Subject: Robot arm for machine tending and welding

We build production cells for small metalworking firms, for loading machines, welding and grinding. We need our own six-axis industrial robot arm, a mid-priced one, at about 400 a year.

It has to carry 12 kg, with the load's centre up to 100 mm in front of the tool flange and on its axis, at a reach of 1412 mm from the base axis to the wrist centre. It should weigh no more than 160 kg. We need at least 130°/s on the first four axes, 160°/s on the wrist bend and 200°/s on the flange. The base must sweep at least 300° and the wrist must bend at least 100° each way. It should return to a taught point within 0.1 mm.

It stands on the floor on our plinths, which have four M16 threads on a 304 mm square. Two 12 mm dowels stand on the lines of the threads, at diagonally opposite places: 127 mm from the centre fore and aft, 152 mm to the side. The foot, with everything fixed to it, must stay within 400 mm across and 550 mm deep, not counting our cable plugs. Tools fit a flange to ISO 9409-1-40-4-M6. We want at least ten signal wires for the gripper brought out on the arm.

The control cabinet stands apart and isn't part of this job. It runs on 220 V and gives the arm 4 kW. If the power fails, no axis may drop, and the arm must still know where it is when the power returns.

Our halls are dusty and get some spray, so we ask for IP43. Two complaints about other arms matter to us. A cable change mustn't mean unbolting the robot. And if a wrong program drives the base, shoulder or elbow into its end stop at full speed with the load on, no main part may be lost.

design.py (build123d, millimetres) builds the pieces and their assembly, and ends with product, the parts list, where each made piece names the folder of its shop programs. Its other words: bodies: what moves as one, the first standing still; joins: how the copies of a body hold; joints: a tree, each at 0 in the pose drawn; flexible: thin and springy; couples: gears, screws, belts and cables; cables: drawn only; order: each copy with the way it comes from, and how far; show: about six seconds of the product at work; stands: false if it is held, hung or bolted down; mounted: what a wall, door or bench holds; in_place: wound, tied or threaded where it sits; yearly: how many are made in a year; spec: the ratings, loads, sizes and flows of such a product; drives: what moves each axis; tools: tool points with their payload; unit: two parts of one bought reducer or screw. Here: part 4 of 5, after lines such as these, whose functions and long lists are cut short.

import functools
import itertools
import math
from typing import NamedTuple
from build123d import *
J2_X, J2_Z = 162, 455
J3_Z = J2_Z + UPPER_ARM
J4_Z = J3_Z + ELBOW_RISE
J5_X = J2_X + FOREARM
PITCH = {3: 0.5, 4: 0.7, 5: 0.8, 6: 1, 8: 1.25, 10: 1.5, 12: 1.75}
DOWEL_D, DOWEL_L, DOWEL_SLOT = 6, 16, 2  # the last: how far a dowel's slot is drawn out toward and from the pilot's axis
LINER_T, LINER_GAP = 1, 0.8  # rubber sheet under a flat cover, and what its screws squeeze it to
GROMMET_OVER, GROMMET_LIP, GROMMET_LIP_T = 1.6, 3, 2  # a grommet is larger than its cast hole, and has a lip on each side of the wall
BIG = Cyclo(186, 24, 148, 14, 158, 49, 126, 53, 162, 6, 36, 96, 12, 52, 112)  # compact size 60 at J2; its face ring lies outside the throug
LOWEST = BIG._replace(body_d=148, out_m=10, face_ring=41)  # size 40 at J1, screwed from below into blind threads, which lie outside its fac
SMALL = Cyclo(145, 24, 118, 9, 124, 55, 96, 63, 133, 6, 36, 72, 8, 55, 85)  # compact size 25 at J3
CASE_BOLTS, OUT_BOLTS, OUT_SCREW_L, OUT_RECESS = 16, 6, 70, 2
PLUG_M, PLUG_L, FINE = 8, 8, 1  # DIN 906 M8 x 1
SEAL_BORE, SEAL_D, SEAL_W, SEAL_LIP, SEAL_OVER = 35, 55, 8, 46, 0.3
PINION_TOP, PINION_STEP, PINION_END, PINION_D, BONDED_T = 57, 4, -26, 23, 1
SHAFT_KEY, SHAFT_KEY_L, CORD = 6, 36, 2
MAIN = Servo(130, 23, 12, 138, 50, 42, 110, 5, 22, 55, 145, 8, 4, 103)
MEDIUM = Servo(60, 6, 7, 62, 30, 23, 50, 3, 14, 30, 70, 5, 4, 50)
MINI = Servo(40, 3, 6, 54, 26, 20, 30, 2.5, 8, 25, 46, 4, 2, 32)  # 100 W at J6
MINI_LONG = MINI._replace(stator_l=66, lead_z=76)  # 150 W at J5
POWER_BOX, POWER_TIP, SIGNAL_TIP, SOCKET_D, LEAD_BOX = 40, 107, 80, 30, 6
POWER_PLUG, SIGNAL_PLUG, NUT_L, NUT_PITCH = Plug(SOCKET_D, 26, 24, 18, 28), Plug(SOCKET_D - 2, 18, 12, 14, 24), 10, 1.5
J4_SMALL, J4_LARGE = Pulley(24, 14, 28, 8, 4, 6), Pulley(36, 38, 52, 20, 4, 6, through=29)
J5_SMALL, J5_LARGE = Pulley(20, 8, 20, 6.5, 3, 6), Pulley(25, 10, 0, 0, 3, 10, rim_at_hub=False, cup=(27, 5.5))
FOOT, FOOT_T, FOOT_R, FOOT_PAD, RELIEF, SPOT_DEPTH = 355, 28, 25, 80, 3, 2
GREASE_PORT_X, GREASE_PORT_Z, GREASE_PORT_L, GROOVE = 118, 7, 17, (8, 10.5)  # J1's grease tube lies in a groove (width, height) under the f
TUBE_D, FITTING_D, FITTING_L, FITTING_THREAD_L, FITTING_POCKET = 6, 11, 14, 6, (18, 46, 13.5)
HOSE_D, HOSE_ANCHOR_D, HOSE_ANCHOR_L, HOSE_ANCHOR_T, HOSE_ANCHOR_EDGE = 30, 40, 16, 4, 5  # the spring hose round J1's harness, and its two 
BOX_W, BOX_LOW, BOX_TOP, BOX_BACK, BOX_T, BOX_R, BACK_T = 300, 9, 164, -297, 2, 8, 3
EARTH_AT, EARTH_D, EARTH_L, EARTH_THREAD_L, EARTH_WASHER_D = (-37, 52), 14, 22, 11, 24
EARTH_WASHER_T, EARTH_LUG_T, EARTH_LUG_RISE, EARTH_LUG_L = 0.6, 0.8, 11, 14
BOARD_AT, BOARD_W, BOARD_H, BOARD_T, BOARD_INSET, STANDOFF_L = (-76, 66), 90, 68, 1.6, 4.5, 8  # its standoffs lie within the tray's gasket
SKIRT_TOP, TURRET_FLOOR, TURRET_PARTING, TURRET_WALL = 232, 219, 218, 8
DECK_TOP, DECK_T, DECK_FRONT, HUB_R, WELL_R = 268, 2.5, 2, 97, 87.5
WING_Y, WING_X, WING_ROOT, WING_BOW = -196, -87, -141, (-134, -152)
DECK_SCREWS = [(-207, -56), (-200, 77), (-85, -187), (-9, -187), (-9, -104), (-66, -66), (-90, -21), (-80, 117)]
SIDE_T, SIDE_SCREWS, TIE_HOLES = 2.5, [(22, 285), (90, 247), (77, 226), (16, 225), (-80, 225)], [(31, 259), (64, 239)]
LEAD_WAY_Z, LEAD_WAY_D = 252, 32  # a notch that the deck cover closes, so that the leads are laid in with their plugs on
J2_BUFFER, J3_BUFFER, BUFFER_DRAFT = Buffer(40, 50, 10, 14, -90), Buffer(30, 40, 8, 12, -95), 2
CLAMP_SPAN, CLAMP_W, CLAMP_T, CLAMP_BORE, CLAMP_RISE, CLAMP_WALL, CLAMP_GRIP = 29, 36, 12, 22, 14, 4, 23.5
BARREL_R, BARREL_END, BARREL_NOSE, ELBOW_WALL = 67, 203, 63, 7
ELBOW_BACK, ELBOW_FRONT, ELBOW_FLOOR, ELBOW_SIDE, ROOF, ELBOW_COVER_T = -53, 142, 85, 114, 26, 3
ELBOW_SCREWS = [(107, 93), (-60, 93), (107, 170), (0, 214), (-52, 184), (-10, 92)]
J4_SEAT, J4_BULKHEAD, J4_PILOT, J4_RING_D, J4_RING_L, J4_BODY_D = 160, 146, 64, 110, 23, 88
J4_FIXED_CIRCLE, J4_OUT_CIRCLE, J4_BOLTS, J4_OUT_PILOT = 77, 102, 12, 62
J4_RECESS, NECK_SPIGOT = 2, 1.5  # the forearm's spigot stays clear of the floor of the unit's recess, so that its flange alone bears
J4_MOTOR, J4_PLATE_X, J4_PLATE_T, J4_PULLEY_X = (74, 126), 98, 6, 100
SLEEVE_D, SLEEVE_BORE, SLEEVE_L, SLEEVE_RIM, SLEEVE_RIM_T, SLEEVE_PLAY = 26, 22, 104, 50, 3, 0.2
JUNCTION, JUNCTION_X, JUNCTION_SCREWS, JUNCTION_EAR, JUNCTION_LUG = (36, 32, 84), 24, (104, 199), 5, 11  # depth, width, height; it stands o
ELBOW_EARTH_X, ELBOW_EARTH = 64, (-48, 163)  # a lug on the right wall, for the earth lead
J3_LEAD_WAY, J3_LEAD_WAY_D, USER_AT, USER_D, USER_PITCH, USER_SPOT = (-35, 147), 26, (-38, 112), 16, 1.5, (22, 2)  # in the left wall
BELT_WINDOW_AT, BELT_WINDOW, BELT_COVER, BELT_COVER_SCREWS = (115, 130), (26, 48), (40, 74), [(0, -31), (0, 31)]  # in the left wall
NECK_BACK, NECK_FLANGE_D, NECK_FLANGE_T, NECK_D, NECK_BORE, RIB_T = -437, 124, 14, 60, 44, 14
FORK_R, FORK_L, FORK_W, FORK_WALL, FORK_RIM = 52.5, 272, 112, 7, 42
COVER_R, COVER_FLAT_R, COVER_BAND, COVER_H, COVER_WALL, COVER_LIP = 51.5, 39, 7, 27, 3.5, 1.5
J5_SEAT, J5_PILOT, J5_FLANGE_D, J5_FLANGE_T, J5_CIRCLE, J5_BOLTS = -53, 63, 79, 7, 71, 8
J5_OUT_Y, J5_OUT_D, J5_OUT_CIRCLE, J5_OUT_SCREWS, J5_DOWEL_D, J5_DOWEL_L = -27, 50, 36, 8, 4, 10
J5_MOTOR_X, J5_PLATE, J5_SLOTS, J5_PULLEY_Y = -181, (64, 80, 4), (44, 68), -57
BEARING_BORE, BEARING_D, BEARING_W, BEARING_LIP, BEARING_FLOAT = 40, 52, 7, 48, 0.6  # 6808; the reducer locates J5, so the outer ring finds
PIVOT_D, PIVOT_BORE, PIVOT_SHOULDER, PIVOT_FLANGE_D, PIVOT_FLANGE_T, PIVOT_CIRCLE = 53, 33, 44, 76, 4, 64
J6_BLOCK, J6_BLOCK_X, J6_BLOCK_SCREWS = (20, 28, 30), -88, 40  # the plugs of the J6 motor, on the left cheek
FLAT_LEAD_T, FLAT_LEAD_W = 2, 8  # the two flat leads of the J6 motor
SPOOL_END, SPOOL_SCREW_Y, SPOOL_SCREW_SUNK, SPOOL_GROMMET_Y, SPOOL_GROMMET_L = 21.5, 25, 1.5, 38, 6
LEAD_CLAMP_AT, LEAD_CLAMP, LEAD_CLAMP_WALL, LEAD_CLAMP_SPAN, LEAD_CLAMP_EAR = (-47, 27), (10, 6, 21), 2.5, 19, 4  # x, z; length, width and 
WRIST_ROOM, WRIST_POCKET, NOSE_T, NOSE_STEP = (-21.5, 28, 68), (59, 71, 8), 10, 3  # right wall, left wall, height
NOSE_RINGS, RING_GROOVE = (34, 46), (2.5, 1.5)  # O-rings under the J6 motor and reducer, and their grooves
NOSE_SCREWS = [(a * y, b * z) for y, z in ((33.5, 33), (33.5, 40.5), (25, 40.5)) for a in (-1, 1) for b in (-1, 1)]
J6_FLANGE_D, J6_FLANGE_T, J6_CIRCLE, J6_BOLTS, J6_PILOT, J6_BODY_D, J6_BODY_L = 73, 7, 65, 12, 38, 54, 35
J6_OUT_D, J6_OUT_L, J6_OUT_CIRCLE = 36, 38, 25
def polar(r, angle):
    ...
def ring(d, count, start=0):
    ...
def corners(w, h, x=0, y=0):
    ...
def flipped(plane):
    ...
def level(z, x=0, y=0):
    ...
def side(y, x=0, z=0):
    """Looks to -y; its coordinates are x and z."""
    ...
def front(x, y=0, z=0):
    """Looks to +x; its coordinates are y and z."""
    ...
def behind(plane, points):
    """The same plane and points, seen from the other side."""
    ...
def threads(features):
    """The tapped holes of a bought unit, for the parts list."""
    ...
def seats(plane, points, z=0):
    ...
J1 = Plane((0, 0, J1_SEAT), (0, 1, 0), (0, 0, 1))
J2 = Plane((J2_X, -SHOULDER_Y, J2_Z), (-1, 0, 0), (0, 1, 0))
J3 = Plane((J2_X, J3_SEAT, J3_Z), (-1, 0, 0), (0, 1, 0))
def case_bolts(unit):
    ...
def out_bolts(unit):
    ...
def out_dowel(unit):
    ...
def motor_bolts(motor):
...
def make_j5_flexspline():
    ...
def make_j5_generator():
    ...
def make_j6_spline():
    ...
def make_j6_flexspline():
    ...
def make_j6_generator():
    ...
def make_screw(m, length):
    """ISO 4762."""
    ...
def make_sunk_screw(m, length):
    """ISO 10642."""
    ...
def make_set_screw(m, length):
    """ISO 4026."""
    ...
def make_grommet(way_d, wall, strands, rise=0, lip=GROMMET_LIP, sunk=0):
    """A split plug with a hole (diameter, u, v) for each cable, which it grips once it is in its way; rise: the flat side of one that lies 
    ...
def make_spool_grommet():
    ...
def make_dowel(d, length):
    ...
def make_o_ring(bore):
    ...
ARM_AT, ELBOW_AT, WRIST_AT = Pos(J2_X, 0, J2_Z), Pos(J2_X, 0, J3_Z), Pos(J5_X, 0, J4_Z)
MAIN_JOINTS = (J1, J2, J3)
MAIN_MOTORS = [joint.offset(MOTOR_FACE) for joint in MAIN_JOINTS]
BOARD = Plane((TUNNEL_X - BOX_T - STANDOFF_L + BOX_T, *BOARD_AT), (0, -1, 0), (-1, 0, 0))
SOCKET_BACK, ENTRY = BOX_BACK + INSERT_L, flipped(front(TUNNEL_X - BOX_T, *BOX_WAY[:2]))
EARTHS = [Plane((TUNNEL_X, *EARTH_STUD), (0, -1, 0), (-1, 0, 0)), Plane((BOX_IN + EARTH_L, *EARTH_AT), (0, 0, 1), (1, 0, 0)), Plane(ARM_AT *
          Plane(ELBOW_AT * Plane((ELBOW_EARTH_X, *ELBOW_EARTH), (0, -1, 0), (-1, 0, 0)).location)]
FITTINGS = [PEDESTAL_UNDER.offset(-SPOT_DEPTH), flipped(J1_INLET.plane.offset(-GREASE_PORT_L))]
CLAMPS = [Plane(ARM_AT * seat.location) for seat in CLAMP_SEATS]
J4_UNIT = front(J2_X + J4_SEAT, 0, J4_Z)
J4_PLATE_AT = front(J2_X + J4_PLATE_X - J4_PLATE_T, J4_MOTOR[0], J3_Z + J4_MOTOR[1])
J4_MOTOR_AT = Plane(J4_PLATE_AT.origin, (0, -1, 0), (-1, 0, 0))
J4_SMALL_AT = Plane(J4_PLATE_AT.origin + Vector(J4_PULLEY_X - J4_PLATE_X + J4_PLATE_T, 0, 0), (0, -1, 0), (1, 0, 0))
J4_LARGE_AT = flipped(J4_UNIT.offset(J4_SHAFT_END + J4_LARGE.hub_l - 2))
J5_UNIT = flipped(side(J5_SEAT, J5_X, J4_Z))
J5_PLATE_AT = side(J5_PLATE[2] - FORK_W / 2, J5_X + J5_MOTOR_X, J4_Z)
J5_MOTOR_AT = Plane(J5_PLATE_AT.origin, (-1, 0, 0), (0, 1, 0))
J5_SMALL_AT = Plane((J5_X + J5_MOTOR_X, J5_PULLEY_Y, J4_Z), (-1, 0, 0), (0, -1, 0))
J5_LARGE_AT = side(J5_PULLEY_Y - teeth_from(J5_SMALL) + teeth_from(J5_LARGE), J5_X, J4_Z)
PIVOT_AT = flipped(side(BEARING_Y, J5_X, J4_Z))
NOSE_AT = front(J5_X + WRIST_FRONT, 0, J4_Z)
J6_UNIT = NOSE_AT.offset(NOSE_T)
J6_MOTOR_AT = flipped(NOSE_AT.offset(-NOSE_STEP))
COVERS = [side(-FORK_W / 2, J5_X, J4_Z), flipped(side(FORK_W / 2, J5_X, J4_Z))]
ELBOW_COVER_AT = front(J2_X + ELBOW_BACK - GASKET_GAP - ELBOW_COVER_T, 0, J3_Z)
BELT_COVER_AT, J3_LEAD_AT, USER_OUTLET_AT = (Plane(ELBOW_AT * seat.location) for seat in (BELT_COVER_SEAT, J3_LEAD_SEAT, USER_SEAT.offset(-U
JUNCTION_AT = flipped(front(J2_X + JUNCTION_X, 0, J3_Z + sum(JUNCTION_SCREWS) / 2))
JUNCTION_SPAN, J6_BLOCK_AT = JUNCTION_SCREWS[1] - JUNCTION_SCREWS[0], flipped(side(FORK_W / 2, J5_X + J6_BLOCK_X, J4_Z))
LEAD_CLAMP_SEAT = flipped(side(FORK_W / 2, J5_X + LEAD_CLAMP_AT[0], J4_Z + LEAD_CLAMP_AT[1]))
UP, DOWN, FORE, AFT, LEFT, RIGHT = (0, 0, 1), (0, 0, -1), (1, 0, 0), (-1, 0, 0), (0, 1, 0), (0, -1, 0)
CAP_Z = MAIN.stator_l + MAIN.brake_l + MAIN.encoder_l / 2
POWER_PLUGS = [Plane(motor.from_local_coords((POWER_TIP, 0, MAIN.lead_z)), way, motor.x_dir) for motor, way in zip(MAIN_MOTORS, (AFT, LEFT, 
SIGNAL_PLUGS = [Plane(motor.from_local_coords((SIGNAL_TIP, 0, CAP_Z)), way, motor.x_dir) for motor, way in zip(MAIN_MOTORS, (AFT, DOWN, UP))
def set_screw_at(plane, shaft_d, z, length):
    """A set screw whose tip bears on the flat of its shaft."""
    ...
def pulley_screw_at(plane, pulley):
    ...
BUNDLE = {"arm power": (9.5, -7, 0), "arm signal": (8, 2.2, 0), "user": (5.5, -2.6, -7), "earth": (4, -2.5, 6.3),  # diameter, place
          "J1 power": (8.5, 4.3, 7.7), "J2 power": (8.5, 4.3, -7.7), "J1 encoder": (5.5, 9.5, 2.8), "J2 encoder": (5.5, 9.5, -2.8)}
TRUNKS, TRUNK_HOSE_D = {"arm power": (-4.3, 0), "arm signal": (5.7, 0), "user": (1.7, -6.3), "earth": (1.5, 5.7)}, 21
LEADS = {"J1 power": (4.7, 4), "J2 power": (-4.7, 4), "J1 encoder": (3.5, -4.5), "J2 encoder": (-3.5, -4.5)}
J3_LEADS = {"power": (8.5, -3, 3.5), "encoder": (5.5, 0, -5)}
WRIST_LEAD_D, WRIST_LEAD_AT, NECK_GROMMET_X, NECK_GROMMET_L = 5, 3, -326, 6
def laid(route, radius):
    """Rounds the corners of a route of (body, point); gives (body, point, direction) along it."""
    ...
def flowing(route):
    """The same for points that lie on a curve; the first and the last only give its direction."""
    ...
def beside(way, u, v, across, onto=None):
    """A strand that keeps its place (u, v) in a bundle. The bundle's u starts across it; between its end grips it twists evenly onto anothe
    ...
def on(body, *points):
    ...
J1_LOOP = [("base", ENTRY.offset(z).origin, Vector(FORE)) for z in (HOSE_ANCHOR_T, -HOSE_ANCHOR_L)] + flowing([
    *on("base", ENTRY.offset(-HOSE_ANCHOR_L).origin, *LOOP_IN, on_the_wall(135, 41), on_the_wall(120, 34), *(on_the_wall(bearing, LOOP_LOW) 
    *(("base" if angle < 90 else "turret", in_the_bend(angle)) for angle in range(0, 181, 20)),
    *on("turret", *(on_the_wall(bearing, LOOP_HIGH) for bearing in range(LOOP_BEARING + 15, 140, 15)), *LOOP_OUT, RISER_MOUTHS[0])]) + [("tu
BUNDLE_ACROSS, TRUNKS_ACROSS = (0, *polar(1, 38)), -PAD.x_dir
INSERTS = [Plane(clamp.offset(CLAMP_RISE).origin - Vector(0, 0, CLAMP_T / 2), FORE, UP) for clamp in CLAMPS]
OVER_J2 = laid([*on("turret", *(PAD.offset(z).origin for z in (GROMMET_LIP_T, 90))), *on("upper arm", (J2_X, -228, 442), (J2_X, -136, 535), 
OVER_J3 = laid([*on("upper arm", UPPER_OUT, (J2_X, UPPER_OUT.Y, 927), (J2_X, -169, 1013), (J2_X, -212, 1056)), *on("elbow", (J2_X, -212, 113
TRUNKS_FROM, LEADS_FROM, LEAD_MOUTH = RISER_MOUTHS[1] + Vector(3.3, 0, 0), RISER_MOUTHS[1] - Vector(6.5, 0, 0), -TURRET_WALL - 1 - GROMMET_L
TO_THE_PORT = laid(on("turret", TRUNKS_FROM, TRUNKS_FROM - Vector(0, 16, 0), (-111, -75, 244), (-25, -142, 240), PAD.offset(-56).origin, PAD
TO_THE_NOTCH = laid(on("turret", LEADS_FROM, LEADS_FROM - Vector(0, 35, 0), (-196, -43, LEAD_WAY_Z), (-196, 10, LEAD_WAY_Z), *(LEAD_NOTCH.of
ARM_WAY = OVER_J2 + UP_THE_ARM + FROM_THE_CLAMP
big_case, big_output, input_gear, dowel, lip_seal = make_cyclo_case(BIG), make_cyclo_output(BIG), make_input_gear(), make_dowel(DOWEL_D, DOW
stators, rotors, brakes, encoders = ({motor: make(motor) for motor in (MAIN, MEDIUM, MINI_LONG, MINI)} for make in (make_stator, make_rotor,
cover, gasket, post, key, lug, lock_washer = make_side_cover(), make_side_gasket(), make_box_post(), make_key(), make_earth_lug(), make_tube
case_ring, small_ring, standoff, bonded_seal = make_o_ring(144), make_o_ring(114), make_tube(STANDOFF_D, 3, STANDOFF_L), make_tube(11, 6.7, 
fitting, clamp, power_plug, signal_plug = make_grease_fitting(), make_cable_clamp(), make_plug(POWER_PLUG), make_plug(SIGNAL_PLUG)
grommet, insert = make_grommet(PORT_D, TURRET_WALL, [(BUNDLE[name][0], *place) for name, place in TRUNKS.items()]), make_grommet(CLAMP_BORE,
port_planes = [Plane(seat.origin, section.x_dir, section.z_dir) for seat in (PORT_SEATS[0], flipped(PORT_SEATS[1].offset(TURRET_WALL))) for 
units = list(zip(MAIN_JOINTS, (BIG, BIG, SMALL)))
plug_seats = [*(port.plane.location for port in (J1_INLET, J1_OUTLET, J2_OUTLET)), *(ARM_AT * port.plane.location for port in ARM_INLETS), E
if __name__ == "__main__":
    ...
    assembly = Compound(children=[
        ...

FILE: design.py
        *[at * standoff for at in seats(BOARD, BOARD_HOLES, -STANDOFF_L)],  # Standoff
        BOARD.location * make_battery_board(),  # Battery board-1
        *[at * make_screw(3, 6) for at in seats(BOARD, BOARD_HOLES, BOARD_T)],  # Board screw
        Location() * make_turret(),  # Turret-1
        Pos(0, 0, DECK_TOP) * make_deck_gasket(),  # Deck gasket-1
        Pos(0, 0, DECK_TOP + LINER_GAP) * make_deck_cover(),  # Deck cover-1
        *[at * make_sunk_screw(3, 10) for at in seats(level(DECK_TOP), DECK_SCREWS, LINER_GAP + DECK_T)],  # Deck screw
        side(WING_Y).location * make_side_plate_gasket(),  # Side plate gasket-1
        side(WING_Y - LINER_GAP).location * make_side_plate(),  # Side plate-1
        *[at * make_sunk_screw(3, 10) for at in seats(side(WING_Y), SIDE_SCREWS, LINER_GAP + SIDE_T)],  # Side plate screw
        *[plane.location * clamp for plane in CLAMPS],  # Cable clamp
        *[plane.location * insert for plane in INSERTS],  # Clamp insert
        *[at * make_screw(3, 30) for plane in CLAMPS for at in seats(plane, CLAMP_HOLES, CLAMP_GRIP)],  # Clamp screw
        *[plane.location * grommet for plane in port_planes],  # Grommet
        LEAD_NOTCH.offset(-TURRET_WALL - 1).location * make_grommet(LEAD_WAY_D, TURRET_WALL + 1, [(BUNDLE[name][0], *place) for name, place in LEADS.items()], DECK_TOP + 0.5 - LEAD_WAY_Z),  # Lead grommet-1
        J3_LEAD_AT.offset(-ELBOW_WALL).location * make_grommet(J3_LEAD_WAY_D, ELBOW_WALL, J3_LEADS.values(), lip=GROMMET_LIP / 2),  # Elbow grommet-1
        front(J5_X + NECK_GROMMET_X, 0, J4_Z).location * make_grommet(NECK_BORE, NECK_GROMMET_L, [(WRIST_LEAD_D, *place) for place in corners(2 * WRIST_LEAD_AT, 2 * WRIST_LEAD_AT)], lip=0),  # Neck grommet-1
        J1.location * make_cyclo_case(LOWEST, True),  # J1 reducer case-1
        J1.location * make_cyclo_output(LOWEST, True),  # J1 reducer output-1
        J1.location * input_gear,  # J1 input gear-1
        *[at * make_screw(6, 35) for at in seats(*behind(J1, case_bolts(BIG)), BIG.flange_t)],  # J1 case screw
        *[at * make_screw(10, 35) for at in seats(*behind(flipped(PEDESTAL_UNDER), out_bolts(BIG)), -SPOT_DEPTH)],  # J1 output screw
        J2.location * big_case,  # J2 reducer case-1
        J2.location * big_output,  # J2 reducer output-1
        J2.location * input_gear,  # J2 input gear-1
        *[at * make_screw(6, 50) for at in seats(J2, case_bolts(BIG), BIG.case_grip)],  # J2 case screw
        *[at * make_screw(BIG.out_m, OUT_SCREW_L) for at in seats(J2, out_bolts(BIG), BIG.out_grip - BIG.out_l)],  # J2 output screw
        J3.location * make_cyclo_case(SMALL),  # J3 reducer case-1
        J3.location * make_cyclo_output(SMALL),  # J3 reducer output-1
        J3.location * input_gear,  # J3 input gear-1
        *[at * make_screw(6, 50) for at in seats(J3, case_bolts(SMALL), SMALL.case_grip)],  # J3 case screw
        *[at * make_screw(SMALL.out_m, OUT_SCREW_L) for at in seats(J3, out_bolts(SMALL), SMALL.out_grip - SMALL.out_l)],  # J3 output screw
        *[at * dowel for joint, unit in units for at in seats(joint, out_dowel(unit), -unit.out_l - DOWEL_L / 2)],  # Output dowel
        *[joint.offset(4.4).location * case_ring for joint in (J1, J2)],  # Large case ring
        J3.offset(4.4).location * small_ring,  # Small case ring-1
        J1.offset(0.75 - LOWEST.out_l).location * make_o_ring(LOWEST.face_ring),  # J1 output ring-1
        J2.offset(0.75 - BIG.out_l).location * make_o_ring(BIG.face_ring),  # J2 output ring-1
        J3.offset(0.75 - SMALL.out_l).location * make_o_ring(SMALL.face_ring),  # J3 output ring-1
        *[plane.offset(-MAIN.spigot_l - SEAL_W - 3).location * lip_seal for plane in MAIN_MOTORS],  # Lip seal
        *[at * Pos(0, 0, -1.5) * make_set_screw(PLUG_M, PLUG_L) for at in plug_seats],  # Grease plug
        *[plane.location * stators[MAIN] for plane in MAIN_MOTORS],  # Main stator
        *[plane.location * rotors[MAIN] for plane in MAIN_MOTORS],  # Main rotor
        *[plane.location * brakes[MAIN] for plane in MAIN_MOTORS],  # Main brake
        *[plane.location * encoders[MAIN] for plane in MAIN_MOTORS],  # Main encoder
        *[plane.location * power_plug for plane in POWER_PLUGS],  # Power plug
        *[plane.location * signal_plug for plane in SIGNAL_PLUGS],  # Encoder plug
        *[joint.location * Pos(MAIN.shaft_d / 2 - 3.5, 0, KEY_FROM) * key for joint in MAIN_JOINTS],  # Shaft key
        *[flipped(joint.offset(PINION_END)).location * bonded_seal for joint in MAIN_JOINTS],  # Gear screw seal
        *[flipped(joint.offset(PINION_END - BONDED_T)).location * make_screw(6, 45) for joint in MAIN_JOINTS],  # Gear screw
        *[at * make_screw(8, 25) for plane in MAIN_MOTORS for at in seats(plane, motor_bolts(MAIN), MAIN.flange_t)],  # Main motor screw
        ARM_AT * make_upper_arm(),  # Upper arm-1
        *[ARM_AT * seat.location * make_buffer(J2_BUFFER) for seat in J2_BUFFERS],  # J2 buffer
        *[ARM_AT * seat.location * make_buffer(J3_BUFFER) for seat in J3_BUFFERS],  # J3 buffer
        ELBOW_AT * make_elbow_housing(),  # Elbow housing-1
        ELBOW_COVER_AT.offset(ELBOW_COVER_T).location * make_elbow_gasket(),  # Elbow gasket-1
        ELBOW_COVER_AT.location * make_elbow_cover(),  # Elbow cover-1
        *[at * make_sunk_screw(4, 10) for at in seats(*behind(ELBOW_COVER_AT, ELBOW_SCREWS))],  # Elbow cover screw
        *[at * make_screw(4, 12) for at in seats(*behind(front(J2_X + JUNCTION_X, 0, J3_Z), JUNCTION_HOLES), JUNCTION_EAR)],  # Junction screw
        JUNCTION_AT.location * make_connector_block(*JUNCTION, JUNCTION_SPAN, 4),  # Junction block-1
        USER_OUTLET_AT.location * make_user_outlet(),  # User outlet-1
        BELT_COVER_AT.location * make_belt_gasket(),  # Belt gasket-1
        BELT_COVER_AT.offset(LINER_GAP).location * make_belt_cover(),  # Belt cover-1
        *[at * make_screw(4, 10) for at in seats(BELT_COVER_AT, BELT_COVER_SCREWS, LINER_GAP + ELBOW_COVER_T)],  # Belt cover screw
        J4_UNIT.location * make_j4_spline(),  # J4 circular spline-1
        J4_UNIT.location * make_j4_flexspline(),  # J4 flexspline-1
        Plane(J4_UNIT.origin, J4_LARGE_AT.x_dir, J4_UNIT.z_dir).location * make_j4_generator(),  # J4 wave generator-1
        *[at * make_screw(4, 20) for at in seats(*behind(J4_UNIT, J4_FIXED_BOLTS), J4_SEAT - J4_BULKHEAD)],  # J4 case screw
        *[at * make_screw(4, 30) for at in seats(*behind(J4_UNIT.offset(J4_LENGTH), J4_OUT_BOLTS), J4_RING_L)],  # J4 output screw
        J4_UNIT.offset(J4_LENGTH - J4_RECESS - SLEEVE_L).location * make_cable_sleeve(),  # Cable sleeve-1
        J4_LARGE_AT.location * make_pulley(J4_LARGE),  # J4 large pulley-1
        J4_SMALL_AT.location * make_pulley(J4_SMALL),  # J4 small pulley-1
        *[pulley_screw_at(*pair) * make_set_screw(4, 6) for pair in ((J4_LARGE_AT, J4_LARGE), (J4_SMALL_AT, J4_SMALL))],  # J4 set screw
        front(J4_SMALL_AT.origin.X + teeth_from(J4_SMALL) + 1, 0, J4_Z).location * Rot(Z=J4_BELT_ANGLE) * make_belt(J4_LARGE, J4_SMALL, J4_CENTRES),  # J4 belt-1
        J4_PLATE_AT.location * make_j4_plate(),  # J4 motor plate-1
        *[at * make_screw(5, 16) for at in seats(*behind(J4_PLATE_AT, J4_PLATE_SLOTS))],  # J4 plate screw
        J4_MOTOR_AT.location * stators[MEDIUM],  # J4 stator-1
        J4_MOTOR_AT.location * rotors[MEDIUM],  # J4 rotor-1
        J4_MOTOR_AT.location * brakes[MEDIUM],  # J4 brake-1
        J4_MOTOR_AT.location * encoders[MEDIUM],  # J4 encoder-1
        *[at * make_screw(5, 12) for at in seats(J4_MOTOR_AT, motor_bolts(MEDIUM), MEDIUM.flange_t)],  # J4 motor screw
        WRIST_AT * make_forearm(),  # Forearm-1
        *[plane.location * gasket for plane in COVERS],  # Side gasket
        *[plane.location * cover for plane in COVERS],  # Side cover
        *[at * make_screw(3, 12) for plane in COVERS for at in seats(plane, COVER_SCREWS, COVER_BAND)],  # Side cover screw
        J5_UNIT.location * make_j5_spline(),  # J5 circular spline-1
        J5_UNIT.location * make_j5_flexspline(),  # J5 flexspline-1
        J5_UNIT.location * make_j5_generator(),  # J5 wave generator-1
        *[at * make_screw(4, 16) for at in seats(flipped(J5_UNIT), ring(J5_CIRCLE, J5_BOLTS, 22.5), J5_FLANGE_T)],  # J5 case screw
        *[at * make_sunk_screw(4, 12) for at in seats(J5_UNIT, J5_OUT_BOLTS, WRIST_ROOM[0] - J5_SEAT)],  # J5 output screw
        *[at * make_dowel(J5_DOWEL_D, J5_DOWEL_L) for at in seats(side(J5_OUT_Y, J5_X, J4_Z), J5_DOWEL_AT, -J5_DOWEL_L / 2)],  # J5 dowel
        J5_LARGE_AT.location * make_pulley(J5_LARGE),  # J5 large pulley-1
        J5_SMALL_AT.location * make_pulley(J5_SMALL),  # J5 small pulley-1
        pulley_screw_at(J5_LARGE_AT, J5_LARGE) * make_set_screw(3, J5_LARGE.set_l),  # J5 input set screw-1
        pulley_screw_at(J5_SMALL_AT, J5_SMALL) * make_set_screw(3, J5_SMALL.set_l),  # J5 set screw-1
        side(J5_PULLEY_Y - teeth_from(J5_SMALL) - 1, J5_X, J4_Z).location * Rot(Z=180) * make_belt(J5_LARGE, J5_SMALL, -J5_MOTOR_X),  # J5 belt-1
        J5_PLATE_AT.location * make_j5_plate(),  # J5 motor plate-1
        *[at * make_screw(4, 12) for at in seats(J5_PLATE_AT, corners(*J5_SLOTS), J5_PLATE[2])],  # J5 plate screw
        J5_MOTOR_AT.location * stators[MINI_LONG],  # J5 stator-1
        J5_MOTOR_AT.location * rotors[MINI_LONG],  # J5 rotor-1
        J5_MOTOR_AT.location * brakes[MINI_LONG],  # J5 brake-1
        J5_MOTOR_AT.location * encoders[MINI_LONG],  # J5 encoder-1
        *[at * make_screw(4, 10) for at in seats(J5_MOTOR_AT, motor_bolts(MINI), MINI.flange_t)],  # J5 motor screw
        PIVOT_AT.location * make_wrist_pivot(),  # Wrist pivot-1
        *[at * make_sunk_screw(4, 12) for at in seats(PIVOT_AT, PIVOT_HOLES.points, PIVOT_L)],  # Pivot screw
        COVERS[1].location * make_lead_spool(),  # Lead spool-1
        WRIST_AT * SPOOL_SCREW_SEAT.offset(-SPOOL_SCREW_SUNK).location * make_sunk_screw(4, 30),  # Spool screw-1
        COVERS[1].offset(SPOOL_GROMMET_Y - FORK_W / 2).location * make_spool_grommet(),  # Spool grommet-1
        LEAD_CLAMP_SEAT.location * make_lead_clamp(),  # Lead clamp-1
        LEAD_CLAMP_SEAT.location * make_lead_insert(),  # Lead clamp insert-1
        *[at * make_screw(3, 10) for at in seats(LEAD_CLAMP_SEAT, LEAD_CLAMP_HOLES, LEAD_CLAMP_EAR)],  # Lead clamp screw
        PIVOT_AT.location * make_tube(PIVOT_SHOULDER + 0.5, BEARING_BORE, BEARING_W),  # Bearing inner ring-1
        PIVOT_AT.location * make_tube(BEARING_D, PIVOT_SHOULDER + 0.6, BEARING_W),  # Bearing outer ring-1
        J6_BLOCK_AT.location * make_connector_block(*J6_BLOCK, J6_BLOCK_SCREWS, 3),  # Plug block-1
        *[at * make_screw(3, 10) for at in seats(COVERS[1], J6_BLOCK_HOLES, JUNCTION_EAR)],  # Plug block screw
        WRIST_AT * make_wrist_body(),  # Wrist body-1
        NOSE_AT.location * make_nose_plate(),  # Nose plate-1
        *[at * make_screw(3, 12) for at in seats(NOSE_AT, NOSE_SCREWS, NOSE_T - 3.5)],  # Nose screw
        J6_MOTOR_AT.location * stators[MINI],  # Wrist stator-1
        J6_MOTOR_AT.location * rotors[MINI],  # Wrist rotor-1
        J6_MOTOR_AT.location * brakes[MINI],  # Wrist brake-1
        J6_MOTOR_AT.location * encoders[MINI],  # Wrist encoder-1
        *[at * make_screw(4, 12) for at in seats(J6_MOTOR_AT, motor_bolts(MINI), MINI.flange_t)],  # J6 motor screw
        J6_MOTOR_AT.offset(-RING_GROOVE[1] / 2).location * make_o_ring(NOSE_RINGS[0]),  # J6 motor ring-1
        J6_UNIT.offset(-RING_GROOVE[1] / 2).location * make_o_ring(NOSE_RINGS[1]),  # J6 case ring-1
        J6_UNIT.location * make_j6_spline(),  # J6 circular spline-1
        J6_UNIT.location * make_j6_flexspline(),  # J6 flexspline-1
        J6_UNIT.location * make_j6_generator(),  # J6 wave generator-1
        set_screw_at(J6_UNIT, MINI.shaft_d, J6_HUB + 3, 5) * make_set_screw(3, 5),  # J6 set screw-1
        *[at * make_screw(3, 8) for at in seats(J6_UNIT, J6_BOLT_POINTS, J6_FLANGE_T - 3.5)],  # J6 case screw
        J6_UNIT.offset(J6_OUT_L).location * make_tool_flange(),  # Tool flange-1
        *[at * make_sunk_screw(4, 10) for at in seats(J6_UNIT, ring(J6_OUT_CIRCLE, 6), J6_OUT_L + TOOL_FLOOR)],  # Flange screw
    ])

YELLOW = "#e8e800 paint"


def made(folder, material, finish):
    return {"folder": folder, "material": material, "finish": finish}


def thread(d, pitch, start, end, male=True):
    return {"male": male, "d": d, "pitch": pitch, "from": list(start), "to": list(end)}


def socket_thread(plug, tip, z):
    return [thread(plug.thread_d, NUT_PITCH, (tip, 0, z), (tip - NUT_L - 4, 0, z))]


def unit(name, grams, finish="steel", holes=()):
    return {"bought": name, "material": "steel", "finish": finish, "grams": grams, **({"threads": threads(holes)} if holes else {})}


def rubber(name, grams):
    return {"bought": name, "material": "rubber NBR", "finish": "black rubber", "grams": grams}


def every(name, count, first=1):
    return [f"{name}-{k}" for k in range(first, first + count)]


def one(*names):
    return [f"{name}-1" for name in names]


def put(copies, way, travel):
    return {"put": [copies] if isinstance(copies, str) else copies, "from": [round(v, 5) for v in way], "travel": travel}


def group(name, *steps):
    return {"group": name, "steps": [{"put": step} if isinstance(step, list) else step for step in steps]}


MAIN_MOTOR = "AC servo motor, 130 frame, 220 V 1.9 kW 6 N m 3000 rpm, with thermal protector, 24 V brake and 17-bit absolute encoder"
J4_SERVO = "AC servo motor, 60 frame, 220 V 200 W 0.64 N m 3000 rpm, with 24 V brake and 17-bit absolute encoder"
J5_SERVO = "AC servo motor, 40 frame, 220 V 150 W 0.48 N m 3000 rpm, with 24 V brake and 17-bit absolute encoder"
WRIST_SERVO = "AC servo motor, 40 frame, 220 V 100 W 0.32 N m 3000 rpm, with shaft oil seal, 24 V brake and 17-bit absolute encoder"
J1_REDUCER = "cycloidal reducer, size 40, 121:1, 412 N m at 15 rpm, with main bearings and seal, tapped output"
J2_REDUCER = "cycloidal reducer, compact size 60, 121:1, 600 N m at 15 rpm, with main bearings and seal, through-bolt output"
J3_REDUCER = "cycloidal reducer, compact size 25, 121:1, 245 N m at 15 rpm, with main bearings and seal, through-bolt output"
J4_REDUCER = "strain wave reducer, size 25, 80:1, 82 N m, hollow shaft, with crossed-roller bearing and seals"
J5_REDUCER = "strain wave reducer, size 17, 80:1, 29 N m, input shaft, with crossed-roller bearing and seals"
J6_REDUCER = "strain wave reducer, size 14, 80:1, 10 N m, with crossed-roller bearing and seal"

SCREWS = {"Box screw": "M6x12", "Earth screw": "M5x12", "Earth socket screw": "M5x8", "Board screw": "M3x6", "Clamp screw": "M3x30", "J1 case screw": "M6x35", "J1 output screw": "M10x35", "J2 case screw": "M6x50", "J2 output screw": "M12x70",
          "J3 case screw": "M6x50", "J3 output screw": "M8x70", "Gear screw": "M6x45", "Main motor screw": "M8x25", "J4 case screw": "M4x20", "J4 output screw": "M4x30", "J4 plate screw": "M5x16", "J4 motor screw": "M5x12",
          "Side cover screw": "M3x12", "J5 case screw": "M4x16", "J5 plate screw": "M4x12", "J5 motor screw": "M4x10", "Lead clamp screw": "M3x10", "Nose screw": "M3x12", "J6 motor screw": "M4x12",
          "J6 case screw": "M3x8", "Socket screw": "M4x8", "Anchor screw": "M5x12", "Junction screw": "M4x12", "Belt cover screw": "M4x10", "Plug block screw": "M3x10"}
SUNK_SCREWS = {"Connector plate screw": "M4x12", "Deck screw": "M3x10", "Side plate screw": "M3x10", "Elbow cover screw": "M4x10", "J5 output screw": "M4x12", "Pivot screw": "M4x12", "Spool screw": "M4x30", "Flange screw": "M4x10"}
PLATED = ("Side cover screw", "Nose screw", "J6 case screw", "Main motor screw", "Socket screw", "Belt cover screw")
SET_SCREWS = {"Stop screw": "M6x10", "J4 set screw": "M4x6", "J5 set screw": "M3x6", "J5 input set screw": "M3x10", "J6 set screw": "M3x5"}


def servo(prefix, k=1):
    return [f"{prefix} {part}-{k}" for part in ("stator", "brake", "encoder")]


def spinning(k):
    return [f"Main rotor-{k}", f"J{k} input gear-1", f"Shaft key-{k}", f"Gear screw seal-{k}", f"Gear screw-{k}"]


def main_reducer(k, case_ring):
    """At the bench the dowel is pressed in, and both O-rings are greased into their grooves."""
    way = MAIN_JOINTS[k - 1].z_dir
    return group(f"J{k} unit", one(f"J{k} reducer case", f"J{k} reducer output"), put(f"Output dowel-{k}", -way, 20), put(case_ring, way, 40), put(f"J{k} output ring-1", -way, 20))


def arm_clamp(k):
    """A clamp goes straight through the arm's slot into its seat, and is screwed from the same side, in full view."""
    return [group(f"clamp {k}", [f"Cable clamp-{k}"], put(f"Clamp insert-{k}", LEFT, 30)), put(f"@clamp {k}", RIGHT, 60), put(every("Clamp screw", 2, 2 * k - 1), RIGHT, 70)]


def main_drive(k):
    """Key, input gear and end screw go on the motor at the bench; then the gear passes through the seal into the reducer."""
    joint = MAIN_JOINTS[k - 1]
    return [put(f"Lip seal-{k}", joint.z_dir, 40),
            group(f"J{k} motor", [*servo("Main", k), f"Main rotor-{k}"], put(f"Shaft key-{k}", joint.x_dir, 20), put(f"J{k} input gear-1", -joint.z_dir, 60),
                  put(f"Gear screw seal-{k}", -joint.z_dir, 20), put(f"Gear screw-{k}", -joint.z_dir, 60)),
            put(f"@J{k} motor", joint.z_dir, 330 if k == 1 else 160), put(every("Main motor screw", 4, 4 * k - 3), joint.z_dir, 200)]


def hinge(name, on, moves, at, axis, reach=None):
    return {"name": name, "type": "hinge", "on": on, "moves": moves, "at": list(at), "axis": list(axis), **({"range": reach} if reach else {})}


def cable(d, finish, way):
    return {"d": d, "finish": finish, "through": [[body, [round(v, 2) for v in point], [round(v, 3) for v in heading]] for body, point, heading in way]}


# Each cable makes a bight in the box, so that the connector plate comes 100 mm out, for the cells: its place on the socket, and the x and y of the bight.
BIGHTS = {"arm power": ((92, 123), -251, -32), "J1 power": ((103, 122), -242, 1), "J2 power": ((97, 112), -258, 14), "earth": ((92, 93), -234, -2),
          "arm signal": ((14, 138), -248, 120), "J1 encoder": ((21, 131), -265, 113), "J2 encoder": ((18, 111), -236, 106), "user": ((-49, 103), -271, 104)}
TO_MOTORS = {"J1 power": (36, [(-115, 131, 350)], POWER_PLUG, POWER_PLUGS[0]), "J2 power": (36, [(31, 200, 405), (31, 185, J2_Z)], POWER_PLUG, POWER_PLUGS[1]),
             "J1 encoder": (54, [(-130, 140, 400), (-70, 92, 456)], SIGNAL_PLUG, SIGNAL_PLUGS[0]), "J2 encoder": (48, [(70, 223, 350)], SIGNAL_PLUG, SIGNAL_PLUGS[1])}
JUNCTION_BACK = J2_X + JUNCTION_X - JUNCTION[0]


def plug_tail(plug, plane, run=0):
    return plane.from_local_coords((plug.tail_l + run, 0, plug.elbow_z))


def lug_tail(plane):
    return [plane.from_local_coords((0, EARTH_LUG_RISE, EARTH_WASHER_T + EARTH_LUG_L + run)) for run in (0, 17)]


def to_the_deck(name):
    (d, u, v), ((y, z), x, far) = BUNDLE[name], BIGHTS[name]
    loop = beside(J1_LOOP, u, v, BUNDLE_ACROSS, AFT)
    entry = loop[0][1]
    return [*laid(on("base", (SOCKET_BACK, y, z), (x, y, z), (x, far, z), (x, far, entry.Z), (x, entry.Y, entry.Z), entry), 3.05 * d)[:-1], *loop]


def to_the_port(name):
    return [*to_the_deck(name), *beside(TO_THE_PORT, *TRUNKS[name], AFT, TRUNKS_ACROSS)[1:-1]]


def to_the_elbow(name):
    return cable(BUNDLE[name][0], "yellow rubber", [*to_the_port(name), *beside(ARM_WAY, *TRUNKS[name], TRUNKS_ACROSS)])


def earth_leads():
    """One lead runs from the box to the lug in the upper arm, and one from there to the lug in the elbow."""
    way, lug, cut = beside(ARM_WAY, *TRUNKS["earth"], TRUNKS_ACROSS), lug_tail(EARTHS[2])[0], len(OVER_J2)

    def branch(start, up):
        y, z = lug.Y - 14, lug.Z + 2 * up
        return laid(on("upper arm", start, (start.X, y, z), (lug.X, y, z), (lug.X, lug.Y, z)), 12.5)[1:]

    port = way[-2][1]
    in_the_elbow = laid(on("elbow", port, (port.X, ELBOW_EARTH[0], port.Z), *lug_tail(EARTHS[3])[::-1]), 13)
    leads = [*to_the_port("earth"), *way[:cut + 1], *branch(way[cut][1], -1)], [*((body, point, -heading) for body, point, heading in branch(way[cut + 1][1], 1)[::-1]), *way[cut + 1:-2], *in_the_elbow]
    return [cable(BUNDLE["earth"][0], "green rubber", points) for points in leads]


def to_the_motor(name):
    d, (run, rest, plug, plane) = BUNDLE[name][0], TO_MOTORS[name]
    inside, outside = (LEAD_NOTCH.from_local_coords((*LEADS[name], along)) for along in (LEAD_MOUTH, run))
    return cable(d, "yellow rubber", [*to_the_deck(name), *beside(TO_THE_NOTCH, *LEADS[name], DOWN, LEAD_NOTCH.x_dir)[1:-1], *laid(on("turret", inside, outside, *rest, plug_tail(plug, plane)), 3.4 * d)])


def to_j3(lead, y, plug, plane):
    d, u, v = J3_LEADS[lead]
    wall = J3_LEAD_AT.from_local_coords((u, v, 0))
    return cable(d, "yellow rubber", laid(on("elbow", (JUNCTION_BACK, y, wall.Z), (wall.X, y, wall.Z), wall + Vector(0, 50, 0), plug_tail(plug, plane, 45), plug_tail(plug, plane)), 3.05 * d))


def off_the_junction(z, y):
    """A lead leaves the block's face, where a finger reaches its plug, and turns forward beside it."""
    return on("elbow", (JUNCTION_BACK, y - 33, z), (JUNCTION_BACK - 22, y - 33, z), (JUNCTION_BACK - 22, y, z))


def to_the_wrist(u, v, rest):
    z = J3_Z + 176 + 3 * v + u
    route = [*off_the_junction(z, 22), ("elbow", (J2_X + 32, 22, z)), ("elbow", (J2_X + 86, u, J4_Z + v)), *on("forearm", (J5_X - FORK_L - 10, u, J4_Z + v), *rest)]
    return cable(WRIST_LEAD_D, "black rubber", laid(route, 16))


# Over J5 each flat lead of J6 is a clock spring of two and a half turns in its groove of the spool, gripped inside the spool, which turns with the wrist, and outside on the cheek.
# It winds a third of a turn each way, and has room for 0.4; where it moves, no bend is tighter than 10 times its thickness. Here each half keeps to one body
SPIRAL_TURNS, SPIRAL_STEPS, SPIRAL_R = 2.5, 20, (22, 33)
TO_THE_WINDOW = {1: [(5, 135, -6), (5, 215, 0), (16, 275, 0), (21, 295, 0)], -1: [(3, 165, -12), (7, 205, -4), (12, 245, 0), (18, 280, 0)]}  # radius, bearing, and height from the lead's groove


def over_j5(way, y):
    v, half = way * (FLAT_LEAD_W / 2 + 0.5), LEAD_CLAMP[0] / 2
    box = J6_MOTOR_AT.from_local_coords((MINI.frame / 2 + LEAD_BOX / 2 + 1, 0, MINI.lead_z + 8)) + Vector(0, 0, v)
    at = lambda r, angle, y=y: Vector(J5_X + polar(r, angle)[0], y, J4_Z + polar(r, angle)[1])
    stub = laid(on("wrist", box, at(v, 90, box.Y), at(v, 90, SPOOL_GROMMET_Y + SPOOL_GROMMET_L)), 12)
    turns = [("wrist" if 2 * k < SPIRAL_STEPS else "forearm", at(SPIRAL_R[0] + (SPIRAL_R[1] - SPIRAL_R[0]) * k / SPIRAL_STEPS, 270 + 360 * SPIRAL_TURNS * k / SPIRAL_STEPS)) for k in range(1, SPIRAL_STEPS + 1)]
    clamp, plug = Vector(LEAD_CLAMP_SEAT.origin.X, y, LEAD_CLAMP_SEAT.origin.Z), Vector(J5_X + J6_BLOCK_X + J6_BLOCK[1] / 2, y, J4_Z + 12)
    spiral = flowing([*on("wrist", stub[-1][1], *(at(r, angle, y + up) for r, angle, up in TO_THE_WINDOW[way])), *turns, ("forearm", clamp)])
    return cable(FLAT_LEAD_T, "black rubber", [*stub, *spiral, *(("forearm", point, Vector(AFT)) for point in (clamp + Vector(half, 0, 0), clamp - Vector(half, 0, 0), plug))])


# Supply, from the controller's cabinet through the sockets in the box. Fuses, overload trips and stop buttons are the cabinet's; a stop cuts the 310 V link and the brake rail together.
#   310 V link, six drive channels, ETFE cores. Each drive trips above the current that gives its axis's rated torque, and limits the current at that of the peak (trip / limit):
#     J1 5.3 / 13.3 A and J2 7.5 / 15.5 A, 1.5 mm2; J3 3.1 / 6.3 A, 0.75 mm2; J4 1.5 / 4.4 A, J5 1.1 / 2.1 A and J6 0.5 / 1.5 A, 0.34 mm2
#     An ampere gives 77.4 N m at J1, J2 and J3 (motor 6 N m at 7.5 A), 35.8 at J4 (0.64 at 1.5 A), 25.8 at J5 (0.48 at 1.3 A) and 19.9 at J6 (0.32 at 0.9 A)
#   24 V brake rail, one relay output an axis: J1, J2, J3 0.9 A each; J4, J5, J6 0.3 A each; two cores in each motor's power cable
#   5 V encoder rail, 0.15 A an axis, with an RS-485 pair each, which also reports the main motors' thermal protectors; 3.6 V from the battery board, fused at 50 mA, keeps the turn counts
#   Power socket: J1 power, J2 power, earth, arm power (J3 to J6, parted at the junction block in the elbow; J6 goes on from the plug block under the left side cover)
#   Encoder socket: J1 encoder, J2 encoder, arm signal (J3 to J6), battery lead. User socket: 12 cores, 24 V 1 A, through the junction block to the user outlet on the elbow
#   Earth: the socket's toothed washer earths the connector plate, and a 6 mm2 lead the base, on a bare boss of the casting; 2.5 mm2 leads go on to a lug in the upper arm and one in the elbow.
#   A core in each motor's power cable earths its frame and the bare face that it is screwed to
J4_LEADS = (J2_X + J4_PLATE_X - J4_PLATE_T - MEDIUM.lead_z, J4_MOTOR[0] - MEDIUM.frame / 2 - LEAD_BOX)
J5_LEADS = (J5_X + J5_MOTOR_X - MINI.frame / 2 - LEAD_BOX, J5_PLATE[2] - FORK_W / 2 + MINI_LONG.lead_z)
USER_LEAD = USER_OUTLET_AT.offset(-9).origin
cables = [
    *(to_the_elbow(name) for name in TRUNKS if name != "earth"), *earth_leads(), *(to_the_motor(name) for name in TO_MOTORS),
    cable(HOSE_D, "steel", J1_LOOP), *(cable(TRUNK_HOSE_D, "yellow rubber", way) for way in (OVER_J2, OVER_J3)),
    to_j3("power", 0, POWER_PLUG, POWER_PLUGS[2]), to_j3("encoder", 6, SIGNAL_PLUG, SIGNAL_PLUGS[2]),
    *(cable(WRIST_LEAD_D, "black rubber", laid([*off_the_junction(z, 21), *on("elbow", (J4_LEADS[0], 21, z), (*J4_LEADS, z))], 16)) for z in (J3_Z + J4_MOTOR[1] - 4, J3_Z + J4_MOTOR[1] + 4)),
    *(to_the_wrist(-WRIST_LEAD_AT, v, [(J5_LEADS[0] - 25, J5_LEADS[1], J4_Z + v), (*J5_LEADS, J4_Z + v)]) for v in (-WRIST_LEAD_AT, WRIST_LEAD_AT)),
    *(to_the_wrist(WRIST_LEAD_AT, v, [(J5_X - FORK_L + 45, 68, J4_Z + v), (J5_X + J6_BLOCK_X - J6_BLOCK[1] / 2, 68, J4_Z + v)]) for v in (-WRIST_LEAD_AT, WRIST_LEAD_AT)),
    *(over_j5(way, FORK_W / 2 + z) for way, z in zip((1, -1), FLAT_LEADS_AT)),
    cable(BUNDLE["user"][0], "black rubber", laid(on("elbow", (JUNCTION_BACK, 0, USER_LEAD.Z + 3), (USER_LEAD.X, 0, USER_LEAD.Z + 3), USER_LEAD - Vector(0, 30, 0), USER_LEAD), 18)),
    cable(4, "red rubber", laid(on("base", *(BOARD.from_local_coords((BATTERY_PLUG, 0, z)) for z in (BOARD_T, 22)), (-240, -60, 150), (-266, 22, 150), (SOCKET_BACK, 32, 139)), 13)),
    cable(5, "green rubber", laid(on("base", *lug_tail(EARTHS[1]), (-243, -125, 62), (-243, -125, 26), *lug_tail(EARTHS[0])[::-1]), 16)),
    # The grease tube of J1
    cable(TUBE_D, "white plastic", laid(on("base", FITTINGS[0].offset(4).origin, (0, 0, GREASE_PORT_Z), (GREASE_PORT_X, GREASE_PORT_X, GREASE_PORT_Z), FITTINGS[1].offset(4).origin), 20)),
]

product = {
    "name": "Six-axis industrial robot arm, 12 kg, 1412 mm",
    "yearly": 400,
    "pieces": {
        "Base": made("base", "cast iron", YELLOW),
        "Stop post": made("stop_post", "structural steel S355", YELLOW),
        "Box gasket": made("box_gasket", "foam", "black rubber"),  # closed-cell EPDM, like the other foam gaskets
        "Tray gasket": made("tray_gasket", "rubber", "black rubber"),
        "Box tray": made("box_tray", "steel DC01", YELLOW),
        "Box hood": made("box_hood", "steel DC01", YELLOW),
        "Box post": made("box_post", "mild steel S235", YELLOW),
        "Connector plate": made("connector_plate", "steel DC01", YELLOW),
        "Battery board": made("battery_board", "FR4", "green"),
        "Turret": made("turret", "ductile iron", YELLOW),
        "Deck cover": made("deck_cover", "steel DC01", YELLOW),
        "Side plate": made("side_plate", "steel DC01", YELLOW),
        "Deck gasket": made("deck_gasket", "rubber", "black rubber"),
        "Side plate gasket": made("side_plate_gasket", "rubber", "black rubber"),
        "Cable clamp": made("cable_clamp", "aluminium 6061-T6", "aluminium"),
        "Upper arm": made("upper_arm", "ductile iron", YELLOW),
        "Elbow housing": made("elbow_housing", "aluminium A356", YELLOW),
        "Elbow gasket": made("elbow_gasket", "foam", "black rubber"),
        "Elbow cover": made("elbow_cover", "aluminium 5052-H32", YELLOW),
        "Belt gasket": made("belt_gasket", "rubber", "black rubber"),
        "Belt cover": made("belt_cover", "aluminium 5052-H32", YELLOW),
        "Cable sleeve": made("cable_sleeve", "acetal (POM)", "white plastic"),
        "J4 large pulley": made("j4_large_pulley", "aluminium 6061-T6", "aluminium"),
        "J4 small pulley": made("j4_small_pulley", "aluminium 6061-T6", "aluminium"),
        "J4 motor plate": made("j4_motor_plate", "mild steel S235", "zinc steel"),
        "Forearm": made("forearm", "aluminium A356", YELLOW),
        "Side gasket": made("side_gasket", "foam", "black rubber"),
        "Side cover": made("side_cover", "aluminium A356", YELLOW),
        "J5 large pulley": made("j5_large_pulley", "aluminium 6061-T6", "aluminium"),
        "J5 small pulley": made("j5_small_pulley", "aluminium 6061-T6", "aluminium"),
        "J5 motor plate": made("j5_motor_plate", "mild steel S235", "zinc steel"),
        "Wrist pivot": made("wrist_pivot", "steel C45", "blackened steel"),
        "Lead spool": made("lead_spool", "PA12", "white plastic"),
        "Lead clamp": made("lead_clamp", "PA12", "white plastic"),
        "Wrist body": made("wrist_body", "aluminium A356", YELLOW),
        "Nose plate": made("nose_plate", "aluminium 6061-T6", YELLOW),
        "Tool flange": made("tool_flange", "steel C45", "blackened steel"),
        "Main stator": {**unit(MAIN_MOTOR, 5200, YELLOW), "threads": socket_thread(POWER_PLUG, POWER_TIP, MAIN.lead_z)}, "Main rotor": unit(MAIN_MOTOR, 1900, holes=SHAFT_THREAD), "Main brake": unit(MAIN_MOTOR, 1700, YELLOW),
        "Main encoder": {**unit(MAIN_MOTOR, 400, YELLOW), "threads": socket_thread(SIGNAL_PLUG, SIGNAL_TIP, CAP_Z)},
        **{name: {**unit(f"right-angle circular plug, {rating}, keyed, IP65, with coupling nut", grams, YELLOW), "material": "aluminium", "threads": [thread(plug.thread_d, NUT_PITCH, (0, 0, -NUT_L), (0, 0, 0), male=False)]}
           for name, plug, rating, grams in (("Power plug", POWER_PLUG, "6 poles, 500 V 23 A", 60), ("Encoder plug", SIGNAL_PLUG, "7 poles, 50 V 3 A", 35))},
        "J5 stator": unit(J5_SERVO, 420, "black paint"), "J5 rotor": unit(J5_SERVO, 130), "J5 brake": unit(J5_SERVO, 200, "dark grey paint"), "J5 encoder": unit(J5_SERVO, 40, "black plastic"),
        "J4 stator": unit(J4_SERVO, 650, "black paint"), "J4 rotor": unit(J4_SERVO, 250), "J4 brake": unit(J4_SERVO, 400, "dark grey paint"), "J4 encoder": unit(J4_SERVO, 80, "black plastic"),
        "Wrist stator": unit(WRIST_SERVO, 320, "black paint"), "Wrist rotor": unit(WRIST_SERVO, 100), "Wrist brake": unit(WRIST_SERVO, 200, "dark grey paint"), "Wrist encoder": unit(WRIST_SERVO, 40, "black plastic"),
        "J1 reducer case": unit(J1_REDUCER, 3900), "J1 reducer output": unit(J1_REDUCER, 5200, holes=cyclo_output_holes(LOWEST, True)), "J1 input gear": unit(J1_REDUCER, 300),
        "J2 reducer case": unit(J2_REDUCER, 4200, YELLOW, cyclo_case_holes(BIG, False)), "J2 reducer output": unit(J2_REDUCER, 5000, YELLOW), "J2 input gear": unit(J2_REDUCER, 300),
        "J3 reducer case": unit(J3_REDUCER, 2300, YELLOW, cyclo_case_holes(SMALL, False)), "J3 reducer output": unit(J3_REDUCER, 2200), "J3 input gear": unit(J3_REDUCER, 300),
        "J4 circular spline": unit(J4_REDUCER, 750, holes=J4_FIXED_THREADS), "J4 flexspline": unit(J4_REDUCER, 900), "J4 wave generator": unit(J4_REDUCER, 350),
        "J5 circular spline": unit(J5_REDUCER, 360), "J5 flexspline": unit(J5_REDUCER, 230, holes=J5_OUT_THREADS), "J5 wave generator": unit(J5_REDUCER, 90),
        "J6 circular spline": unit(J6_REDUCER, 350, YELLOW), "J6 flexspline": unit(J6_REDUCER, 130, holes=J6_OUT_THREADS), "J6 wave generator": unit(J6_REDUCER, 40, holes=J6_SET_THREAD),
        **{f"Bearing {ring} ring": unit("ball bearing 6808-2RS, 40 x 52 x 7", 16) for ring in ("inner", "outer")},
        "J4 belt": rubber("toothed belt HTD 310-5M-9", 12), "J5 belt": rubber("toothed belt HTD 475-5M-9", 18),
        "Lip seal": rubber("radial shaft seal 35 x 55 x 8, NBR", 18), "Gear screw seal": unit("bonded seal M6, 6.7 x 11 x 1", 0.4, "zinc steel"), "Stop buffer": rubber("buffer sleeve 25 x 18 x 20, 90 Shore A", 6),
        **{name: {**rubber(f"polyurethane stop buffer {size.d} x {size.length}, 95 Shore A, with stud M{size.m}x{size.stud}", grams), "material": "TPU", "finish": "yellow rubber", "threads": [thread(size.m, PITCH[size.m], (0, 0, 0), (0, 0, -size.stud))]}
           for name, size, grams in (("J2 buffer", J2_BUFFER, 105), ("J3 buffer", J3_BUFFER, 50))},
        "Wear strip": {"bought": "wear strip, PA6 with molybdenum disulphide, 150 x 1, 650 long", "material": "PA6", "finish": "dark grey plastic", "grams": 112, "flexible": True},
        "Weep screen": unit("woven wire screen, stainless steel, 0.8 mm mesh, disc 14", 0.4),
        "Grommet": rubber("split lipped cable grommet for a 42 way, four holes", 20), "Lead grommet": rubber("split lipped cable grommet for a 32 notch, four holes", 13), "Elbow grommet": rubber("split lipped cable grommet for a 26 way, two holes", 7),
        "Clamp insert": rubber("split lipped cable insert for a 22 saddle, four holes", 5), "Lead clamp insert": rubber("split cable insert 21 x 6, for two flat cables 8 x 2", 2),
        **{name: {**unit(f"split flange anchor for a 30 spring hose, with sealing cable insert, {holes} holes", grams, "black plastic"), "material": "PA6"} for name, holes, grams in (("Entry anchor", "four", 50), ("Riser anchor", "two", 35))},
        "Neck grommet": rubber("split cable grommet for a 44 way, four holes", 11), "Spool grommet": rubber("split cable grommet for a 27 way, for two flat cables 8 x 2", 4),
        "Grease plug": {**unit("screw plug DIN 906 M8x1, coated with sealant", 2, "zinc steel"), "threads": [thread(PLUG_M, FINE, (0, 0, 0), (0, 0, -PLUG_L))]},
        "Grease fitting": {**unit("push-in fitting M8x1 for a 6 grease tube, with hexagon socket", 8, "brass"), "material": "brass", "threads": [thread(PLUG_M, FINE, (0, 0, 0), (0, 0, -FITTING_THREAD_L))]},
        **{name: {"bought": f"ORING {bore}x{CORD}"} for name, bore in zip(("J6 motor ring", "J6 case ring"), NOSE_RINGS)}, "J5 dowel": {"bought": "ISO2338 4x10"},
        "Large case ring": {"bought": "ORING 144x2"}, "Small case ring": {"bought": "ORING 114x2"}, **{f"J{k} output ring": {"bought": f"ORING {size.face_ring}x{CORD}"} for k, size in enumerate((LOWEST, BIG, SMALL), 1)},
        "Shaft key": unit("parallel key DIN 6885 A 6 x 6 x 36", 10), "Output dowel": {"bought": "ISO2338 6x16"}, "Standoff": {"bought": "STANDOFF M3x8"},
        **{name: {**unit(f"{kind}, keyed, in a bulkhead housing with gasket and locking pegs, IP65", grams, YELLOW), "material": "aluminium"} for name, kind, grams in (
            ("Power socket", "power inlet from the controller: heavy-duty connector, size 16 B, 40 poles, 500 V 16 A", 280), ("Encoder socket", "heavy-duty connector, size 24 B, 64 poles, 250 V 10 A", 340),
            ("User socket", "connector, 12 poles, 50 V 3 A", 130))},
        "User outlet": {**unit("panel socket M12, 12 poles, 30 V 1.5 A, IP67, M16x1.5 with O-ring", 20, "nickel"), "material": "brass", "threads": [thread(USER_D, USER_PITCH, (0, 0, 0), (0, 0, -9))]},
        "Earth socket": {**unit("earth socket 6 mm, 80 A, M14x1", 25, "brass"), "material": "brass", "threads": [thread(EARTH_D, FINE, (0, 0, EARTH_THREAD_L), (0, 0, -BACK_T)), *threads(EARTH_TAIL)]},
        "Earth socket washer": unit("serrated lock washer DIN 6798 A 15", 2, "zinc steel"), "Earth socket nut": {"bought": "ISO4035 M14x1"},
        "Earth lock washer": unit("serrated lock washer DIN 6798 A 5.3", 0.3, "zinc steel"), "Earth lug": {**unit("earth ring terminal M5, 90 degrees, 6 mm2", 2, "copper"), "material": "copper"},
        "Junction block": {**unit("connector block, 72 poles, 500 V 16 A, with keyed plugs", 130, "grey plastic"), "material": "PA6"},
        "Plug block": {**unit("connector block, 12 poles, 400 V 5 A, with keyed plugs", 20, "grey plastic"), "material": "PA6"},
        **{name: {"bought": f"ISO4762 {size}", **({"finish": "zinc steel"} if name in PLATED else {})} for name, size in SCREWS.items()},
        **{name: {"bought": f"ISO10642 {size}", "finish": "zinc steel"} for name, size in SUNK_SCREWS.items()},
        **{name: {"bought": f"ISO4026 {size}"} for name, size in SET_SCREWS.items()},
    },
    "bodies": {
        "base": ["Base-1"],
        "turret": [*one("Turret", "Deck gasket", "Deck cover", "Side plate gasket", "Side plate", "Grommet", "Lead grommet", "Riser anchor", "J1 reducer case", "J2 reducer case"), *every("Deck screw", len(DECK_SCREWS)),
                   *every("Side plate screw", len(SIDE_SCREWS)), *every("Anchor screw", 2, 5), *every("J1 case screw", CASE_BOLTS), *every("J2 case screw", CASE_BOLTS), *every("Large case ring", 2), *every("Lip seal", 2),
                   *every("Grease plug", 2, 2), *servo("Main", 1), *servo("Main", 2), *every("Power plug", 2), *every("Encoder plug", 2), *every("Main motor screw", 8)],
        "upper arm": [*one("Upper arm", "J2 reducer output", "J3 reducer output", "J2 output ring", "J3 output ring"), *every("J2 output screw", OUT_BOLTS), *every("J3 output screw", OUT_BOLTS), *every("Output dowel", 2, 2),
                      *every("Grease plug", 2, 4), *every("J2 buffer", 2), *every("J3 buffer", 2), *every("Cable clamp", 2), *every("Clamp insert", 2), *every("Clamp screw", 4), "Earth lock washer-3", "Earth lug-3", "Earth screw-2"],
        "elbow": [*one("Elbow housing", "Elbow gasket", "Elbow cover", "Belt gasket", "Belt cover", "Junction block", "User outlet", "Elbow grommet", "J3 reducer case", "Small case ring", "J4 circular spline", "J4 motor plate", "J4 belt"),
                  "Grommet-2", "Lip seal-3", "Grease plug-6", "Power plug-3", "Encoder plug-3", "Earth lock washer-4", "Earth lug-4", "Earth screw-3", *every("Elbow cover screw", len(ELBOW_SCREWS)), *every("Belt cover screw", 2), *every("Junction screw", 2),
                  *every("J3 case screw", CASE_BOLTS), *servo("Main", 3), *every("Main motor screw", 4, 9), *every("J4 case screw", J4_BOLTS), *every("J4 plate screw", 3), *servo("J4"), *every("J4 motor screw", 4)],
        "forearm": [*one("Forearm", "J4 flexspline", "Cable sleeve", "Neck grommet", "J5 circular spline", "J5 motor plate", "J5 belt", "Wrist pivot", "Bearing inner ring", "Plug block", "Lead clamp", "Lead clamp insert"),
                    *every("J4 output screw", J4_BOLTS), *every("Lead clamp screw", 2),
                    *every("Side gasket", 2), *every("Side cover", 2), *every("Side cover screw", 8), *every("J5 case screw", J5_BOLTS), *every("J5 plate screw", 4), *servo("J5"), *every("J5 motor screw", 2), *every("Pivot screw", 4), *every("Plug block screw", 2)],
        "wrist": [*one("Wrist body", "Nose plate", "J5 flexspline", "J5 dowel", "Bearing outer ring", "J6 circular spline", "J6 motor ring", "J6 case ring", "Lead spool", "Spool screw", "Spool grommet"),
                  *every("J5 output screw", J5_OUT_SCREWS), *every("Nose screw", len(NOSE_SCREWS)), *servo("Wrist"), *every("J6 motor screw", 2), *every("J6 case screw", J6_BOLTS)],
        "flange": [*one("Tool flange", "J6 flexspline"), *every("Flange screw", 6)],
        **{f"J{k} rotor": spinning(k) for k in (1, 2, 3)},
        "J4 input": one("J4 wave generator", "J4 large pulley", "J4 set screw"), "J4 rotor": [*one("J4 rotor", "J4 small pulley"), "J4 set screw-2"],
        "J5 input": one("J5 wave generator", "J5 large pulley", "J5 input set screw"), "J5 rotor": one("J5 rotor", "J5 small pulley", "J5 set screw"),
        "J6 rotor": one("Wrist rotor", "J6 wave generator", "J6 set screw"),
    },
